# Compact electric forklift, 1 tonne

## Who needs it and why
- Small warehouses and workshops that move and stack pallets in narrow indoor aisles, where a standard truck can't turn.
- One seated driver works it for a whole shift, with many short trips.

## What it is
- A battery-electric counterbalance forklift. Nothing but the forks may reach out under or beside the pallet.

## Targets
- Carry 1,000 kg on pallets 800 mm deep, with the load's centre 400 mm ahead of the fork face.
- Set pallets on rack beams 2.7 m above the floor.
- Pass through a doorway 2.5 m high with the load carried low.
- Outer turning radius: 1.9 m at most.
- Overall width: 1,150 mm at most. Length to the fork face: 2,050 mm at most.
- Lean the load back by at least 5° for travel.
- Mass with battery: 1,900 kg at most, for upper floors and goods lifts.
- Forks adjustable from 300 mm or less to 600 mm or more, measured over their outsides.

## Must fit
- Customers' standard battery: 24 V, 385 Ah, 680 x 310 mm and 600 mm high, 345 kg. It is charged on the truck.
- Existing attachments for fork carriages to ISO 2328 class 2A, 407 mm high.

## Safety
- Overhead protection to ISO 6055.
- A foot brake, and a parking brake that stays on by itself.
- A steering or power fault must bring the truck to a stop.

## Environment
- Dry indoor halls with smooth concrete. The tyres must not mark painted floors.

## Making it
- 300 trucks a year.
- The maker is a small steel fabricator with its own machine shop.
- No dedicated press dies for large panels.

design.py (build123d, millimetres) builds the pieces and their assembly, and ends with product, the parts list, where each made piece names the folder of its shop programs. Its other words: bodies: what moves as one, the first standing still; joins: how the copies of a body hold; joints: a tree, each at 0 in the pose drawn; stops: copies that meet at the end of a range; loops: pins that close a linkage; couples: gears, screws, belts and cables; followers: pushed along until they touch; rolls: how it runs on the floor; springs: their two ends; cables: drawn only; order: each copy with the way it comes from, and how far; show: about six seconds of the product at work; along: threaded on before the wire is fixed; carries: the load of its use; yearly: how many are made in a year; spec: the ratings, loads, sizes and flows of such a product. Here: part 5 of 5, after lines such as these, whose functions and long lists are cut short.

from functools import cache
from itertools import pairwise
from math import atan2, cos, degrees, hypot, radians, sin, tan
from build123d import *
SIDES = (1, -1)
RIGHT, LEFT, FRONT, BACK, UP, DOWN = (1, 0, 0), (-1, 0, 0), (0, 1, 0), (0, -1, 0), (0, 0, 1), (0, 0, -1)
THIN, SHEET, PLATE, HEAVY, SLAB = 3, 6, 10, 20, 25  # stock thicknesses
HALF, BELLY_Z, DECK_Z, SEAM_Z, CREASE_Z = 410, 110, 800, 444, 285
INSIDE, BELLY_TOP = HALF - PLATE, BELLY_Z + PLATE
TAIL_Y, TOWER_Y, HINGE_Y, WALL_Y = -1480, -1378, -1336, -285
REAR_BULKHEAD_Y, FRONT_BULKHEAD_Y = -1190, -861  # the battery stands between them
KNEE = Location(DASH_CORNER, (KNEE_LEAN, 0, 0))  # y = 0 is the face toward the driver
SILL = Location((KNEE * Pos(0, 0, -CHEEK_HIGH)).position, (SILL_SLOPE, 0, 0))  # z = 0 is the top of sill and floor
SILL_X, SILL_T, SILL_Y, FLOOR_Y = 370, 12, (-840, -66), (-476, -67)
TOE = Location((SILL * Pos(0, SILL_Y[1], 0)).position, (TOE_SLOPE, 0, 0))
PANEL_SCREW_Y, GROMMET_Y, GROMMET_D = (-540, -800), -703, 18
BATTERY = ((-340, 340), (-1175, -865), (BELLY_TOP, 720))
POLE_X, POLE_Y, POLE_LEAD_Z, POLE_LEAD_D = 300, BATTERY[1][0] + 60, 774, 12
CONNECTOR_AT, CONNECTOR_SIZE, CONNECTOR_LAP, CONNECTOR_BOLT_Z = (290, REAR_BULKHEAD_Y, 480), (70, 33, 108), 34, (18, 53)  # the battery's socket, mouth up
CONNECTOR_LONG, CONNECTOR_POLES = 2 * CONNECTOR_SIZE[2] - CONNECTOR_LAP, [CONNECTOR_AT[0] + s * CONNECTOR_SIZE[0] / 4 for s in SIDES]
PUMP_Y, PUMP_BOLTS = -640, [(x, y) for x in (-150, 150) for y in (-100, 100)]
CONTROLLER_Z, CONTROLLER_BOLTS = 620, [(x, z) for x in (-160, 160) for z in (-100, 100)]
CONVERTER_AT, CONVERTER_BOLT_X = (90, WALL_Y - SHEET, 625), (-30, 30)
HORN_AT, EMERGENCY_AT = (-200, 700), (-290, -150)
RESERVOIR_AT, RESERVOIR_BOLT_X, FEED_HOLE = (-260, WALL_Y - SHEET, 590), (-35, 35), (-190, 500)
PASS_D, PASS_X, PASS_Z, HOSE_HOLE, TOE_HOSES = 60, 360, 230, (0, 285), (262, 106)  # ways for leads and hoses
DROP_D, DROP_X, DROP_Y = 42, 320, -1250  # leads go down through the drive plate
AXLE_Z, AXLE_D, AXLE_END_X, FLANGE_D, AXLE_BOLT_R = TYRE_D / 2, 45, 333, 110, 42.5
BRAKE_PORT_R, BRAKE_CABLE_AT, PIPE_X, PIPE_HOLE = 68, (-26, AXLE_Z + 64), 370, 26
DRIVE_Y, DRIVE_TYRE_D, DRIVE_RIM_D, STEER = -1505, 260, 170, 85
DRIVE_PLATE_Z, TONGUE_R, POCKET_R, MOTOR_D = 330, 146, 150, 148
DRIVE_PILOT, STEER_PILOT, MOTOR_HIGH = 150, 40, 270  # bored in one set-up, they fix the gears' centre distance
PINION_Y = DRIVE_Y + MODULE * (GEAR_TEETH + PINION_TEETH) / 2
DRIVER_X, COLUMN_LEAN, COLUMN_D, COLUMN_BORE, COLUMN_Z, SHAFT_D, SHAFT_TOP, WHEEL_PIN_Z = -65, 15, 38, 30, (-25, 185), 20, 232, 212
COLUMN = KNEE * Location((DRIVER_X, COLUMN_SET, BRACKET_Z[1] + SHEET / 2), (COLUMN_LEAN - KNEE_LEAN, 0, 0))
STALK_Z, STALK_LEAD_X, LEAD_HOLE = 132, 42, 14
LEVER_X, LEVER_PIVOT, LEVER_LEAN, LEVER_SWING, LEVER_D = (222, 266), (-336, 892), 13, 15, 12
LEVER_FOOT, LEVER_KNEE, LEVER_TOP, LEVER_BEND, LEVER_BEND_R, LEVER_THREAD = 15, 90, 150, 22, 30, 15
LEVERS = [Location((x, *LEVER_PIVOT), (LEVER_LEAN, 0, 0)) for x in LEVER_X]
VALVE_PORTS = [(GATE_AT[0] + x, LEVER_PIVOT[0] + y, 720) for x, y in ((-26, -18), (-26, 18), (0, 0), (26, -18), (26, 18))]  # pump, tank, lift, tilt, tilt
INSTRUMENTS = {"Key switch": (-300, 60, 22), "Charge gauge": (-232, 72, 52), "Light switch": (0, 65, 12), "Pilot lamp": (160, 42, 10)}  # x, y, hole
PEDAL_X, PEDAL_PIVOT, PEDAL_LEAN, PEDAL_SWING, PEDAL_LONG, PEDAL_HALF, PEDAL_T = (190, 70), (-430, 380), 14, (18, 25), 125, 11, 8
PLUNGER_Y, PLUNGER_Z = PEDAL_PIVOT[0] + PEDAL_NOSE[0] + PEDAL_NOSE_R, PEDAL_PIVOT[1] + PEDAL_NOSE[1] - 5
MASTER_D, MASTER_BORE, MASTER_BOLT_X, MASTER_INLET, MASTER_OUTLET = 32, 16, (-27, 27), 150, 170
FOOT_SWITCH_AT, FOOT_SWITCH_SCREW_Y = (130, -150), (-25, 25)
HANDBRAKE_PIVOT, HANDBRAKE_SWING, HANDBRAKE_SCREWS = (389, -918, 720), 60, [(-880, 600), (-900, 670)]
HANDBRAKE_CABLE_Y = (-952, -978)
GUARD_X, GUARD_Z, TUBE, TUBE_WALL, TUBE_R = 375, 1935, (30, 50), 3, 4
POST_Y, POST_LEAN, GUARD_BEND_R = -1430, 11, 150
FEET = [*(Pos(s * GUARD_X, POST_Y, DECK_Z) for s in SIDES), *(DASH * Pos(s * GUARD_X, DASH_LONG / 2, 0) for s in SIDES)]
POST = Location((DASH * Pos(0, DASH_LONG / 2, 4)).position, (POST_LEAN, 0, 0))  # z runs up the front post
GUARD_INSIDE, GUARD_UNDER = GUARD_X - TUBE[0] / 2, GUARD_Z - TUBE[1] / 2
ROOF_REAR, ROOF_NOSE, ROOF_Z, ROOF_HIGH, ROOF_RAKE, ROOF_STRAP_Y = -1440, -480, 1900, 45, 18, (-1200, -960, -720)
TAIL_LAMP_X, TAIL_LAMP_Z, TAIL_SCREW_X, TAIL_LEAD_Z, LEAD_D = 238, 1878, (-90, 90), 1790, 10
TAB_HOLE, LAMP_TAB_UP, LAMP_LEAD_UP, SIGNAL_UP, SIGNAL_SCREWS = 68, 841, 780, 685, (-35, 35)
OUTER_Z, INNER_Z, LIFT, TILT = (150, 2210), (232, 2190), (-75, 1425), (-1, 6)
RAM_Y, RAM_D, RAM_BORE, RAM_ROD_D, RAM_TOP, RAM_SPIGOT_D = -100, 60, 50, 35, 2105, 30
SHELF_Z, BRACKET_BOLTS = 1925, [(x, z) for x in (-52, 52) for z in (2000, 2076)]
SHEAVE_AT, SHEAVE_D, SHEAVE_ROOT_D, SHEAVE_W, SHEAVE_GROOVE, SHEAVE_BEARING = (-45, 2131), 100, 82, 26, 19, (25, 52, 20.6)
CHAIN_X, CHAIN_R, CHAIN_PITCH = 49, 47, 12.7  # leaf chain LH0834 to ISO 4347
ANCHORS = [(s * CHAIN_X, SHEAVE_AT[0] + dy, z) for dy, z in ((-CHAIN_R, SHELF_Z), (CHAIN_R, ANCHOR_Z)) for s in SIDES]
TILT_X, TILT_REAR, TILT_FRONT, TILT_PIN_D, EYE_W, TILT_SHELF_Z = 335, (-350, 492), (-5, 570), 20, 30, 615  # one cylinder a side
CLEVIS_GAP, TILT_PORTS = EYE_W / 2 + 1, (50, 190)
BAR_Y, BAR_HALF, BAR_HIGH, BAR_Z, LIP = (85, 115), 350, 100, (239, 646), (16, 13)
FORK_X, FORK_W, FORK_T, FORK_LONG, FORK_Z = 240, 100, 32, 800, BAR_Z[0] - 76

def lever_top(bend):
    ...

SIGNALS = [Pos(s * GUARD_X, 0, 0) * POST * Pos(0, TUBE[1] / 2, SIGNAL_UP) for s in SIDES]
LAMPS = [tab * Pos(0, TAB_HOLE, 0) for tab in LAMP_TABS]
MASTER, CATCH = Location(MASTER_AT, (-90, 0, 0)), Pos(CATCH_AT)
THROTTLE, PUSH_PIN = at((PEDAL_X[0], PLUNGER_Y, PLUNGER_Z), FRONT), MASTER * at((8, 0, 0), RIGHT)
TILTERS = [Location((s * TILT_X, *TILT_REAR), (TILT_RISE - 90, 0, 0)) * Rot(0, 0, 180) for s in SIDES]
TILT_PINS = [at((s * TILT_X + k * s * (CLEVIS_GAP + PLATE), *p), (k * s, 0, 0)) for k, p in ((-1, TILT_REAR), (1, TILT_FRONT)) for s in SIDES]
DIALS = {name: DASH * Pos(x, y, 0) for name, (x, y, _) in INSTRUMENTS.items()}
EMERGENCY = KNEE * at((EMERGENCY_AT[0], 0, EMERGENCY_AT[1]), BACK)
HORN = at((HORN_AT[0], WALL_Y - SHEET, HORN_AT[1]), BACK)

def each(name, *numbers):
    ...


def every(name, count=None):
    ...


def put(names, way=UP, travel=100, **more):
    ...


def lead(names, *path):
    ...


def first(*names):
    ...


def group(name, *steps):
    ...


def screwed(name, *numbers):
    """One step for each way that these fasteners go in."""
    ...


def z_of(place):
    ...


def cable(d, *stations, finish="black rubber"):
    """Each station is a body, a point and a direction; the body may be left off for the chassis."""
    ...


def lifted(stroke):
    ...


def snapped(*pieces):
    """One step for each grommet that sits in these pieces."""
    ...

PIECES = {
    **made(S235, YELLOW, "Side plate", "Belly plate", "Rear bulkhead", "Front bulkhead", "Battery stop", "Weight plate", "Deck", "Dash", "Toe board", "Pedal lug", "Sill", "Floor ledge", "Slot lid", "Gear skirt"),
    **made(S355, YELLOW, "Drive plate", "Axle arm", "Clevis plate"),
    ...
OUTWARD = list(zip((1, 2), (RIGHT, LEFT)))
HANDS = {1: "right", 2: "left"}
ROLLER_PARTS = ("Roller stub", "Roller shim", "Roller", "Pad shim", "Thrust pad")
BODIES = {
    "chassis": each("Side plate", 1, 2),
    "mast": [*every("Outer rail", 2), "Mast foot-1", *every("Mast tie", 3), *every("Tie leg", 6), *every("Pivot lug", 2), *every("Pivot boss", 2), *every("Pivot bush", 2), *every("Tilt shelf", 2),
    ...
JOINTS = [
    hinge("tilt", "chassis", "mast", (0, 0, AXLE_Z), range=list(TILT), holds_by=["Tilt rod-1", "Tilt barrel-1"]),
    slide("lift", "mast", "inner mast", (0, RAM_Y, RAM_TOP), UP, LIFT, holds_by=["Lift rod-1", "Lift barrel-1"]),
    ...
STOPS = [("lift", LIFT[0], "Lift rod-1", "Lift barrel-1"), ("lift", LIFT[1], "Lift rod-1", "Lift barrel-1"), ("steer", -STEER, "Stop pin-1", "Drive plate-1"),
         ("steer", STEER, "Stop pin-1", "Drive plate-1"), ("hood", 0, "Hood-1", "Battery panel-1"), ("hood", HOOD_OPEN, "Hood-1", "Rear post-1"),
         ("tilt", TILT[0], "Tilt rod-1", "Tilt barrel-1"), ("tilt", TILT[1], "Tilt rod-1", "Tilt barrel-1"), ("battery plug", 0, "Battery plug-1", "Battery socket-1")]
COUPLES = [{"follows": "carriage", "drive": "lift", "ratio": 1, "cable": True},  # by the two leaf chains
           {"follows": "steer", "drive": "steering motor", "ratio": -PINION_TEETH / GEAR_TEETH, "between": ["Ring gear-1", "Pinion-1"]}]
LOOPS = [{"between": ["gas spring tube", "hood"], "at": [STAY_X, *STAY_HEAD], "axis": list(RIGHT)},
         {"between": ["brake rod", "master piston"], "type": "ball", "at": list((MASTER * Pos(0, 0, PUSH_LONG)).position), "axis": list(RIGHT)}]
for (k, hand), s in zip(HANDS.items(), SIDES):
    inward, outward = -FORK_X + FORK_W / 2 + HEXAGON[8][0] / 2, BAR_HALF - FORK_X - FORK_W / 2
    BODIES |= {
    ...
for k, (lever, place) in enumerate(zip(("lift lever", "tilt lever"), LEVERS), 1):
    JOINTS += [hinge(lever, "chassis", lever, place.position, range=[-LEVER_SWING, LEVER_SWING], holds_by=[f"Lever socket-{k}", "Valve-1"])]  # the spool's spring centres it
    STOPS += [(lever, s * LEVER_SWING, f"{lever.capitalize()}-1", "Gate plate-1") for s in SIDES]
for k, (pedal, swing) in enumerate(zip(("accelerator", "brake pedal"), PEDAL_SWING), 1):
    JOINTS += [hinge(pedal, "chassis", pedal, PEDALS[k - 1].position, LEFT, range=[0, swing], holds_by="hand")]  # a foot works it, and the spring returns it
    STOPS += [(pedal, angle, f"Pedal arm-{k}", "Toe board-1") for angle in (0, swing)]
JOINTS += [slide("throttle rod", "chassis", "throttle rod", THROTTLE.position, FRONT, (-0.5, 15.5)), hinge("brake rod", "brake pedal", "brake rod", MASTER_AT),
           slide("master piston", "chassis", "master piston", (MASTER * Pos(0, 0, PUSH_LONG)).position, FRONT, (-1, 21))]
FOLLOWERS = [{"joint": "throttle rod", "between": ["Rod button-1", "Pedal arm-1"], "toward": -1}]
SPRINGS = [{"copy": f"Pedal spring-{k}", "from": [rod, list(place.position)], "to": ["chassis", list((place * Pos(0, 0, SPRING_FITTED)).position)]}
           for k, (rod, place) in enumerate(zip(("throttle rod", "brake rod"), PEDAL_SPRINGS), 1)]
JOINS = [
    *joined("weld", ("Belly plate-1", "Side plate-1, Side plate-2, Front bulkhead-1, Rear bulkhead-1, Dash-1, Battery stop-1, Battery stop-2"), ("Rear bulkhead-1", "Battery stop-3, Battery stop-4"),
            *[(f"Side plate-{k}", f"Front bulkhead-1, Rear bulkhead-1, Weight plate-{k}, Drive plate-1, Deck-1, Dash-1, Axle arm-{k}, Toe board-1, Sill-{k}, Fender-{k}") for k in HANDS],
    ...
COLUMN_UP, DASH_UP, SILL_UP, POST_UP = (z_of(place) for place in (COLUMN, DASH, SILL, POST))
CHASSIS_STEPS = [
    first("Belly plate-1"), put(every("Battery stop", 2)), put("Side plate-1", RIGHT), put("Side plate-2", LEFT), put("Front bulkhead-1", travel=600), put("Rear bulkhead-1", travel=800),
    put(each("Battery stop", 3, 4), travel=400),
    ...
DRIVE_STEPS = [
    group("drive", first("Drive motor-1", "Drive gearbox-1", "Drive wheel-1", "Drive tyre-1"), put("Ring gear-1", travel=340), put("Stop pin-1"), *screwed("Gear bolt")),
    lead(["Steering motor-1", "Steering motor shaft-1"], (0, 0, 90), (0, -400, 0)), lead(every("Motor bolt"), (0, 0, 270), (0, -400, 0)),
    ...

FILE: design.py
CONTROL_STEPS = [
    *[step for k in HANDS for step in (
        group(f"pedal {k}", first(f"Pedal arm-{k}"), put(f"Pedal pad-{k}"), put(f"Pedal rubber-{k}")),
        lead(f"@pedal {k}", (0, 4, 0), Vector(0, 0, 130).rotate(Axis.X, -PEDAL_LEAN), (0, -250, 0)), lead(f"Pedal screw-{k}", (30, 0, 0), (0, -200, 0), (0, 0, 300)))],
    group("throttle", first("Throttle sensor-1", "Throttle rod-1"), put("Pedal spring-1", BACK, 60), put("Rod button-1", BACK, 20)), lead("@throttle", (35, 0, 0), (0, -250, -20)),
    group("master cylinder", first("Master cylinder-1", "Master piston-1", "Brake rod-1"), put("Pedal spring-2", BACK, 60), put("Spring seat-1", BACK, 30), put("Brake clevis-1", BACK, 20)),
    put("@master cylinder", FRONT, 150), *screwed("Plunger bolt", 1), lead(each("Plunger bolt", 2, 3), (0, -20, 0), (0, -250, -20)),
    lead("Clevis pin-1", (25, 0, 0), (0, -250, -20)), lead("Clevis circlip-1", PUSH_PIN.x_axis.direction * -15, (-20, 0, 0), (0, -250, -20)),
    put("Reservoir-1", BACK, 250), *screwed("Reservoir bolt"),
    lead(["Valve-1", "Lever socket-1", "Lever socket-2"], (0, 0, -50), (0, -250, 0)), *screwed("Wall bolt"), put("Converter-1", BACK, 250), *screwed("Converter bolt"),
    put("Horn-1", BACK, 250), put("Lock nut-9", FRONT, 20), lead(every("Lever nut", 2), z_of(LEVERS[0]) * 3, (0, -48, 0), (0, 0, -150), (0, -250, 0)),
    put("Gate plate-1", DASH_UP), *screwed("Gate screw"), put(["Lift lever-1", "Tilt lever-1"], z_of(LEVERS[0])),
    put("Lever knob-1", z_of(LEVERS[0] * lever_top(LEVER_BEND)), 30), put("Lever knob-2", z_of(LEVERS[1]), 30),
    put([f"{name}-1" for name in INSTRUMENTS], DASH_UP, 60), lead([f"{name} nut-1" for name in INSTRUMENTS], DASH_UP * -45, (0, 0, -60), (0, -250, 0)),
    group("column", first("Column bracket-1"), put("Column plate-1", z_of(KNEE)), put("Column tube-1", COLUMN_UP), *snapped("Column plate-1"),
          put("Column bush-1", -COLUMN_UP), put("Column bush-2", COLUMN_UP),
          put("Steering shaft-1", -COLUMN_UP, 300), put("Magnet collar-1", -COLUMN_UP), put("Collar pin-1", COLUMN.y_axis.direction, 40),
          put("Steering sensor-1", -COLUMN_UP), put("Sensor screw-1", RIGHT, 10), put("Stalk switch-1", COLUMN_UP, 150), put("Stalk screw-1", COLUMN.y_axis.direction, 30),
          put("Column shim-1", COLUMN_UP, 60), put("Wave washer-1", COLUMN_UP, 60), put("Steering wheel-1", COLUMN_UP, 60), put("Wheel pin-1", -COLUMN.y_axis.direction, 80)),
    put("@column", BACK, 150), *screwed("Column screw"),
]
MAST_STEPS = [
    group("carriage", first("Carriage bar-1"), put(every("Carriage upright", 2), BACK), put("Lower bar-1", FRONT), put("Anchor plate-1", BACK, 250),
          *[put(each(name, 2 * k + 3, 2 * k + 4), way) for name in ROLLER_PARTS for k, way in OUTWARD], put("Lip piece-1", DOWN), *screwed("Fork stop")),
    group("cylinder bracket", first("Bracket back-1"), put("Bracket shelf-1", FRONT)),
    *[group(f"sheave {k}", first(f"Sheave-{k}"), put([f"Sheave bearing inner-{k}", f"Sheave bearing outer-{k}"], way, 40)) for k, way in OUTWARD],
    group("inner mast", first("Mast head-1"), put("Rod socket-1"), put(every("Sheave hanger", 2), DOWN), put("Sheave axle-1", RIGHT), put(every("Inner rail", 2), DOWN), put("Inner tie-1", BACK),
          *[put(each(name, 2 * k - 1, 2 * k), way) for name in ROLLER_PARTS for k, way in OUTWARD],
          *[step for k, way in OUTWARD for step in (put(f"@sheave {k}", way, 50), put(f"Sheave circlip-{k}", way, 20))],
          put("@carriage", DOWN, 600), put("@cylinder bracket", BACK, 200), put(["Lift barrel-1", "Lift rod-1"], DOWN, 2200), *screwed("Rod bolt")),
    *[group(f"anchor {k}", first(f"Chain anchor-{k}"), put(f"Anchor nut-{k}", DOWN, 90)) for k in range(1, 5)],
    group("backrest", first("Backrest hoop-1"), put("Backrest rail-1", FRONT), put(every("Backrest slat", 4), FRONT)),

    group("mast", first("Mast foot-1"), put(every("Outer rail", 2)), put(every("Tie leg", 6), BACK), put(every("Mast tie", 3), BACK),
          *[step for k, way in OUTWARD for step in (put(f"Pivot lug-{k}", way), put(f"Pivot boss-{k}", way), put(f"Tilt shelf-{k}", way), put(each("Tilt lug", 2 * k - 1, 2 * k), DOWN))],
          *[put(f"Pivot bush-{k}", way) for k, way in OUTWARD], put(every("Grease nipple", 2), travel=10),
          put("@inner mast", travel=2200), put("Foot washer-1", DOWN), *screwed("Foot bolt"), *screwed("Bracket bolt"), put(every("Stop block", 2)), *screwed("Stop bolt"),
          *[step for k, s in zip(HANDS, SIDES) for step in (lead(f"@anchor {k}", (0, 0, 70), (s * 60, 0, 0), (0, 300, 0)), lead(f"@anchor {k + 2}", (0, 0, 130), (0, 300, 0)))],
          put(each("Anchor nut", 5, 6, 7, 8), DOWN, 50), {"put": every("Lift chain", 2), "in_place": "threaded"},
          *[step for k, way in OUTWARD for step in (put([f"Fork-{k}", f"Fork hook-{k}", f"Lower hook-{k}"], way, 200), put([f"Latch body-{k}", f"Latch pin-{k}"], travel=80))],
          put("@backrest", travel=450), *screwed("Backrest bolt")),
    *[group(f"tilt pin {k}", first(f"Tilt pin-{k}"), put(f"Grease nipple-{k + 2}", z_of(place), 10)) for k, place in enumerate(TILT_PINS, 1)],
    *[step for k, way in OUTWARD for step in (put([f"Tilt barrel-{k}", f"Tilt rod-{k}"], z_of(TILTERS[k - 1]), 150),
                                              lead(f"@tilt pin {k}", Vector(way) * -65, (0, -300, 0)), put(f"Pin circlip-{k}", way, 15))],
    put("@mast", FRONT, 400), put(every("Pivot shim", 2), FRONT),
    *[step for k, way in OUTWARD for step in (
        put(f"Stub axle-{k}", way), put(f"@tilt pin {k + 2}", way, 65), put(f"Pin circlip-{k + 2}", -Vector(way), 8), put(f"Drum brake-{k}", way), *screwed("Axle bolt", *range(4 * k - 3, 4 * k + 1)),
        group(f"wheel {k}", first(f"Front wheel-{k}"), put(f"Front tyre-{k}", -Vector(way)), put([f"Wheel bearing inner-{k}", f"Wheel bearing outer-{k}"], -Vector(way), 60),
              put(f"Hub seal-{k}", -Vector(way), 30), put([f"Hub bearing inner-{k}", f"Hub bearing outer-{k}"], way, 60), *screwed("Wheel bolt", 3 * k - 2, 3 * k - 1, 3 * k)),
        put(f"@wheel {k}", way, 120), *[put(f"{name}-{k}", way, 40) for name in ("Tongued washer", "Tab washer", "Axle nut", "Hub cap")], *screwed("Cap screw", 3 * k - 2, 3 * k - 1, 3 * k))],
]

COVER_STEPS = [
    group("battery panel", first("Battery panel-1"), put(each("Clinch nut", *range(11, 15)), BACK, 10)), put("@battery panel", travel=480),
    *[lead(each("Panel screw", 2 * k - 1, 2 * k), Vector(way) * -100, (0, 0, 500)) for k, way in OUTWARD], *snapped("Sill-1"),
    put(["Handbrake frame-1", "Handbrake lever-1", "Handbrake grip-1"], RIGHT), *screwed("Handbrake screw"),
    put("Stud shim-1", RIGHT, 20), put(["Gas spring stud-1", "Gas spring rod-1", "Gas spring tube-1"], RIGHT, 30), put("Stud nut-1", LEFT, 20),
    put("Battery-1", travel=750), put("Battery clamp-1"), *screwed("Clamp bolt"), put("Battery grommet-1", travel=60), put("Battery plug-1", travel=260),
    group("floor", first("Floor-1"), put(every("Floor rib", 3), -SILL_UP), put("Foot switch-1", SILL_UP), *screwed("Switch screw")), lead("@floor", (0, 0, 45), (2 * HALF, 0, 0)), *screwed("Floor screw"),
    group("hood", first("Hood-1"), put(each("Clinch nut", 5, 6, 7, 8), DOWN, 10), put(each("Clinch nut", 9, 10), BACK, 10), put("Hood keeper-1", FRONT), *screwed("Latch screw", 1, 2),
          put(["Seat-1", "Belt buckle-1"]), *screwed("Seat bolt"), *screwed("Back bolt"), *screwed("Recliner bolt"),
          *[put([f"Hinge fixed leaf-{k}", f"Hinge moving leaf-{k}"], BACK) for k in HANDS], *screwed("Hinge screw", 1, 2, 3, 4),
          put("Gas spring stud-2", RIGHT, 20), put("Stud nut-2", LEFT, 20)),
    put("@hood", travel=350), *screwed("Hinge screw", 5, 6, 7, 8),  # the gas spring is snapped onto its upper stud with the hood open
    put(["Hood latch base-1", "Hood latch hook-1"], FRONT), *screwed("Latch screw", 3, 4, 5, 6),
    group("guard", first("Rear tube-1"), put("Guard tube-1", RIGHT), put("Guard tube-2", LEFT), put(every("Rear post", 2), DOWN), put(each("Guard foot", 1, 2), DOWN),
          put(each("Guard foot", 3, 4), -POST_UP), put(every("Roof bar", 6)), put("Roof front-1", FRONT), put(every("Roof strap", 3)), put(every("Tail bracket", 2), DOWN),
          put(every("Lamp bracket", 2), FRONT), put("Mirror tab-1", DOWN), put(every("Tube plug", 2), BACK),
          *snapped(*every("Rear post", 2), *every("Guard tube", 2)), put(every("Tail lamp", 2), BACK), *screwed("Tail screw"), {"put": every("Cable tie", 4), "in_place": "tied"},
          *[put([f"Head lamp-{k}", f"Head lamp lens-{k}"], FRONT) for k in HANDS],
          put(["Mirror-1", "Mirror glass-1"], DOWN), *screwed("Lamp bolt"), put(every("Turn signal", 2), FRONT), *screwed("Signal screw")),
    put("@guard", travel=600), *screwed("Guard bolt"), *screwed("Dash bolt"), lead(every("Lock nut", 8), DASH_UP * -20, (0, 0, -70), (0, -250, 0)),
    group("knee panel", first("Knee panel-1"), *[put(each("Clinch nut", 2 * k - 1, 2 * k), -Vector(way), 10) for k, way in OUTWARD],
          put("Emergency stop-1", z_of(EMERGENCY), 30), put("Emergency stop nut-1", -z_of(EMERGENCY), 20), put("Emergency stop contacts-1", -z_of(EMERGENCY), 20)),
    put("@knee panel", z_of(EMERGENCY), 150), *screwed("Knee screw"),
]

# Chains, hoses, brake lines and leads. The battery has a single core at each pole; every other lead is sheathed, with all its cores out and back
HOSE_WAY, PANEL_Y = (TOE * Pos(*TOE_HOSES, 0)).position, REAR_BULKHEAD_Y - 40
PORTS = [[(f"{hand} tilt barrel", (place * Pos(0, 34, z)).position, -place.y_axis.direction) for z in TILT_PORTS] for hand, place in zip(HANDS.values(), TILTERS)]
UNDER_DASH, CONVERTER_LEAD = {name: (place * Pos(0, 0, -40)).position for name, place in DIALS.items()}, (Vector(CONVERTER_AT) + Vector(20, -22, -48), DOWN)
DROPS = [[((s * 140, PANEL_Y, CONTROLLER_Z - 80), (s, 0, 0)), ((s * DROP_X, DROP_Y, DRIVE_PLATE_Z + PLATE), DOWN), ((s * 368, REAR_BULKHEAD_Y, PASS_Z), FRONT), ((s * 370, FRONT_BULKHEAD_Y, PASS_Z), FRONT)]
         for s in SIDES]
POLE_TOP, CONNECTOR_Y = BATTERY[2][1] + 15, REAR_BULKHEAD_Y - CONNECTOR_SIZE[1] / 2
POLE_RUNS = [[], [((s * 190, POLE_Y + 20, POLE_TOP), RIGHT) for s in (-1, 1)]]  # the negative lead crosses the battery ahead of the clamp
POLE_COLOURS = ("red rubber", "black rubber")
BUNDLE = [[(port, DOWN), (HOSE_WAY + Vector(x + 14, y, 135), DOWN), (HOSE_WAY + Vector(x, y, 0), DOWN)]
          for port, (x, y) in zip(VALVE_PORTS, ((-12, -10), (-8, 12), (12, -2)))]  # the valve's hoses pass to the right of the driver's shoe
HARNESS = [((330, -420, 330), FRONT), (HOSE_WAY + Vector(14, 16, 0), UP), ((180, WALL_Y - 20, 525), LEFT), (CONVERTER_LEAD[0], UP)]
CABLES = [
    *[cable(14, ("mast", (x, SHEAVE_AT[0] - CHAIN_R, SHELF_Z + 68), UP), ("inner mast", (x, SHEAVE_AT[0] - CHAIN_R, SHEAVE_AT[1]), UP), finish="blackened steel") for x, _, _ in ANCHORS[:2]],
    *[cable(14, ("inner mast", (x, y, SHEAVE_AT[1]), DOWN), ("carriage", (x, y, z + 68), DOWN), finish="blackened steel") for x, y, z in ANCHORS[2:]],
    cable(18, *BUNDLE[0], ((200, -480, 340), BACK), ((0, PUMP_Y, BELLY_TOP + 185), DOWN)),
    cable(18, *BUNDLE[1], ((255, -480, 350), BACK), ((240, PUMP_Y, BELLY_TOP + 187), DOWN)),
    cable(18, *BUNDLE[2], ((150, -390, 300), LEFT), ((0, WALL_Y, HOSE_HOLE[1]), FRONT), ("mast", (0, RAM_Y - 36, HOSE_HOLE[1]), FRONT)),
    cable(14, (VALVE_PORTS[3], DOWN), PORTS[0][0]),
    cable(14, (VALVE_PORTS[4], DOWN), ((TILT_X - 22, -325, 580), DOWN), ((TILT_X - 22, WALL_Y, 550), FRONT), PORTS[0][1]),
    # the left tilt cylinder is fed from tees on the right one, by two hoses that cross ahead of the front wall; tees and hose ends are left out
    cable(10, (*PORTS[0][0][:2], FRONT), ((TILT_X + 5, WALL_Y, 548), FRONT), ((TILT_X, WALL_Y + 25, 570), (-1, 0, 1)), ((280, WALL_Y + 12, 578), LEFT),
          ((-280, WALL_Y + 12, 578), LEFT), ((-TILT_X, WALL_Y + 25, 570), (-1, 0, -1)), ((-TILT_X - 5, WALL_Y, 548), BACK), (*PORTS[1][0][:2], BACK)),
    cable(10, (*PORTS[0][1][:2], BACK), ((280, WALL_Y + 12, 530), LEFT), ((-280, WALL_Y + 12, 530), LEFT), (*PORTS[1][1][:2], FRONT)),
    *[cable(POLE_LEAD_D, ((s * POLE_X, POLE_Y, POLE_TOP), UP), *run, ((x, REAR_BULKHEAD_Y + PLATE / 2, POLE_LEAD_Z), BACK), ((x, PANEL_Y - 10, POLE_LEAD_Z - 45), DOWN),
            ("battery plug", (x, CONNECTOR_Y, CONNECTOR_AT[2] + CONNECTOR_LONG), DOWN), finish=colour) for s, x, run, colour in zip(SIDES, CONNECTOR_POLES, POLE_RUNS, POLE_COLOURS)],
    *[cable(POLE_LEAD_D, ((x, CONNECTOR_Y, CONNECTOR_AT[2]), DOWN), ((195, CONNECTOR_Y, 415 - s * 15), LEFT), ((100 - s * 18, CONNECTOR_Y, CONTROLLER_Z - 105), UP), finish=colour)
      for s, x, colour in zip(SIDES, CONNECTOR_POLES, POLE_COLOURS)],
    cable(18, ((-40, PANEL_Y, CONTROLLER_Z - 105), DOWN), ((-70, PINION_Y, 420), BACK), ((-MOTOR_D / 4, DRIVE_Y + 64, 420), (0.5, -0.87, 0))),
    cable(9, ((15, PANEL_Y, CONTROLLER_Z - 105), DOWN), ((0, PINION_Y + 38, 420), BACK)),
    cable(8, ((0, PANEL_Y - 25, CONTROLLER_Z + 40), BACK), ((0, DRIVE_Y + 25, DRIVE_PLATE_Z + MOTOR_HIGH + 58), BACK)),  # brake, encoder and angle sensor
    cable(18, *DROPS[1], ((-260, PUMP_Y, BELLY_TOP + 105), RIGHT)),
    cable(10, *DROPS[0], *HARNESS),
    # leads end on the units' housings, without plugs and clips
    *[cable(6, (Vector(CONVERTER_AT) + Vector(0, -22, 30), UP), (point, DASH_UP)) for point in UNDER_DASH.values()],
    cable(6, (Vector(CONVERTER_AT) + Vector(50, -22, 0), RIGHT), ((LEVER_X[0] - 22, LEVER_PIVOT[0], 800), RIGHT)),
    cable(6, (Vector(CONVERTER_AT) + Vector(-50, -22, 0), LEFT), ((DRIVER_X, -410, 730), BACK), ((COLUMN * Pos(0, 0, COLUMN_Z[0] - 22)).position, COLUMN_UP)),
    cable(7, ((COLUMN * Pos(-30, -25, STALK_Z - 21)).position, -COLUMN_UP), ((COLUMN * Pos(10, -27, 45)).position, (1, 0, -1)), ((COLUMN * Pos(STALK_LEAD_X, 0, 0)).position, -COLUMN_UP),
          ((DRIVER_X + STALK_LEAD_X, -410, 730), FRONT), (Vector(CONVERTER_AT) + Vector(-50, -22, 10), RIGHT)),
    cable(5, (Vector(CONVERTER_AT) + Vector(-50, -22, -10), LEFT), (HORN.position + Vector(0, -26, -45), UP)),
    cable(5, (Vector(CONVERTER_AT) + Vector(-50, -22, 20), LEFT), ((HORN_AT[0], -345, 775), LEFT), ((EMERGENCY * Pos(0, 0, -47)).position, (-1, -1, 0))),
    *[cable(5, ((x + 16, WALL_Y - 25, PLUNGER_Z), RIGHT), ((PEDAL_X[0] + 40, WALL_Y - 45, PLUNGER_Z + 25), RIGHT), (HOSE_WAY + Vector(-20, 4, 0), UP), *HARNESS[-2:]) for x in PEDAL_X],
    cable(5, ((SILL * Pos(*FOOT_SWITCH_AT, -15)).position, DOWN), ((190, -490, 385), RIGHT), ((230, -440, 385), FRONT), (HOSE_WAY + Vector(-18, -8, 0), UP), *HARNESS[-2:]),
    *[cable(5, (Vector(CONVERTER_AT) + Vector(0, -22, 30), UP), ((s * 330, -325, 720), (s, 0, 0)), (FEET[k + 1].position, POST_UP), (spot - Vector(POST.y_axis.direction) * 25 - POST_UP * 30, POST_UP),
            (spot, POST.y_axis.direction), *end)
      for k, s in zip(HANDS, SIDES) for spot, end in (((SIGNALS[k - 1] * Pos(0, 0, LAMP_LEAD_UP - SIGNAL_UP)).position, [((LAMPS[k - 1] * Pos(0, 25, 22)).position, UP)]), (SIGNALS[k - 1].position, []))],
    *[cable(5, ((s * 310, ROOF_REAR - 12, TAIL_LAMP_Z - 28), DOWN), ((s * GUARD_INSIDE, POST_Y, TAIL_LEAD_Z), (s, 0, 0)), ((s * GUARD_X, POST_Y, TAIL_LEAD_Z - 30), DOWN),
            ((s * GUARD_X, POST_Y, 700), DOWN), ((s * 140, PANEL_Y, CONTROLLER_Z), (-s, 0, 0))) for s in SIDES],
    cable(9, (Vector(RESERVOIR_AT) + Vector(0, -28, -45), DOWN), ((FEED_HOLE[0], WALL_Y, FEED_HOLE[1]), FRONT), ((0, WALL_Y + 20, 485), RIGHT), ((MASTER * Pos(0, -26, MASTER_INLET)).position, DOWN)),
    *[cable(5, ((MASTER * Pos(0, 26, MASTER_OUTLET)).position, DOWN), ((PEDAL_X[1] + s * 40, WALL_Y + 12, 340), (s, 0, 0)), ((s * 330, WALL_Y + 12, 340), (s, 0, 0)),
            ((s * PIPE_X, -60, AXLE_Z + BRAKE_PORT_R + 12), FRONT), ((s * (INSIDE - 6), 0, AXLE_Z + BRAKE_PORT_R), (s, 0, 0)), finish="copper") for s in SIDES],
    *[cable(7, ((HANDBRAKE_PIVOT[0], y - 18, 548), (0, -0.35, -1)), ((SILL * Pos((INSIDE + SILL_X) / 2, GROMMET_Y + 3.5 * s, 0)).position, DOWN), ((365, FRONT_BULKHEAD_Y, PASS_Z + 15), FRONT),
            ((s * (PIPE_X + 6), WALL_Y - 30, AXLE_Z + BRAKE_PORT_R + 4), FRONT), ((s * (PIPE_X + 6), -80, AXLE_Z + BRAKE_PORT_R + 4), FRONT), ((s * (HALF + PLATE), *BRAKE_CABLE_AT), (s, 0, 0)))
      for s, y in zip(SIDES, HANDBRAKE_CABLE_Y)],
]

product = {
    "name": "Three-wheel electric forklift, 1 t",
    "yearly": 300,
    "pieces": PIECES,
    "bodies": BODIES,
    "joins": JOINS,
    "joints": JOINTS,
    "stops": [{"joint": joint, "at": value, "between": between} for joint, value, *between in STOPS],
    "loops": LOOPS,
    "couples": COUPLES,
    "followers": FOLLOWERS,
    "springs": SPRINGS,
    "rolls": {"along": list(FRONT), "wheels": [["right wheel", "Front tyre-1"], ["left wheel", "Front tyre-2"], ["drive wheel", "Drive tyre-1"]], "driven_by": "drive wheel"},
    "cables": CABLES,
    "order": CHASSIS_STEPS + DRIVE_STEPS + CONTROL_STEPS + MAST_STEPS + COVER_STEPS,
    "show": [
        {"move": {"drive wheel": -180, "accelerator": PEDAL_SWING[0], **lifted(LIFT[0])}, "seconds": 1},
        {"move": {"accelerator": 0, "tilt lever": LEVER_SWING, "tilt": TILT[1], **lifted(0)}, "seconds": 0.8},
        {"move": {"tilt lever": 0, "lift lever": LEVER_SWING, **lifted(LIFT[1])}, "seconds": 2},
        {"move": {"lift lever": -LEVER_SWING, **lifted(0), "tilt": 0}, "seconds": 1.5},
        {"move": {"lift lever": 0, "steering wheel": 540, "steering motor": 300}, "seconds": 1},
    ],
    "carries": [{"on": every("Fork", 2), "newtons": 9810}, {"on": ["Seat-1"], "newtons": 1000}],
    "spec": {"volts": 24, "watts": 5200, "loads": [{"on": f"Fork-{k}", "newtons": 4905, "way": list(DOWN), "at": [s * FORK_X, BAR_Y[1] + FORK_T + 400, FORK_Z + FORK_T]} for k, s in zip(HANDS, SIDES)]},
}
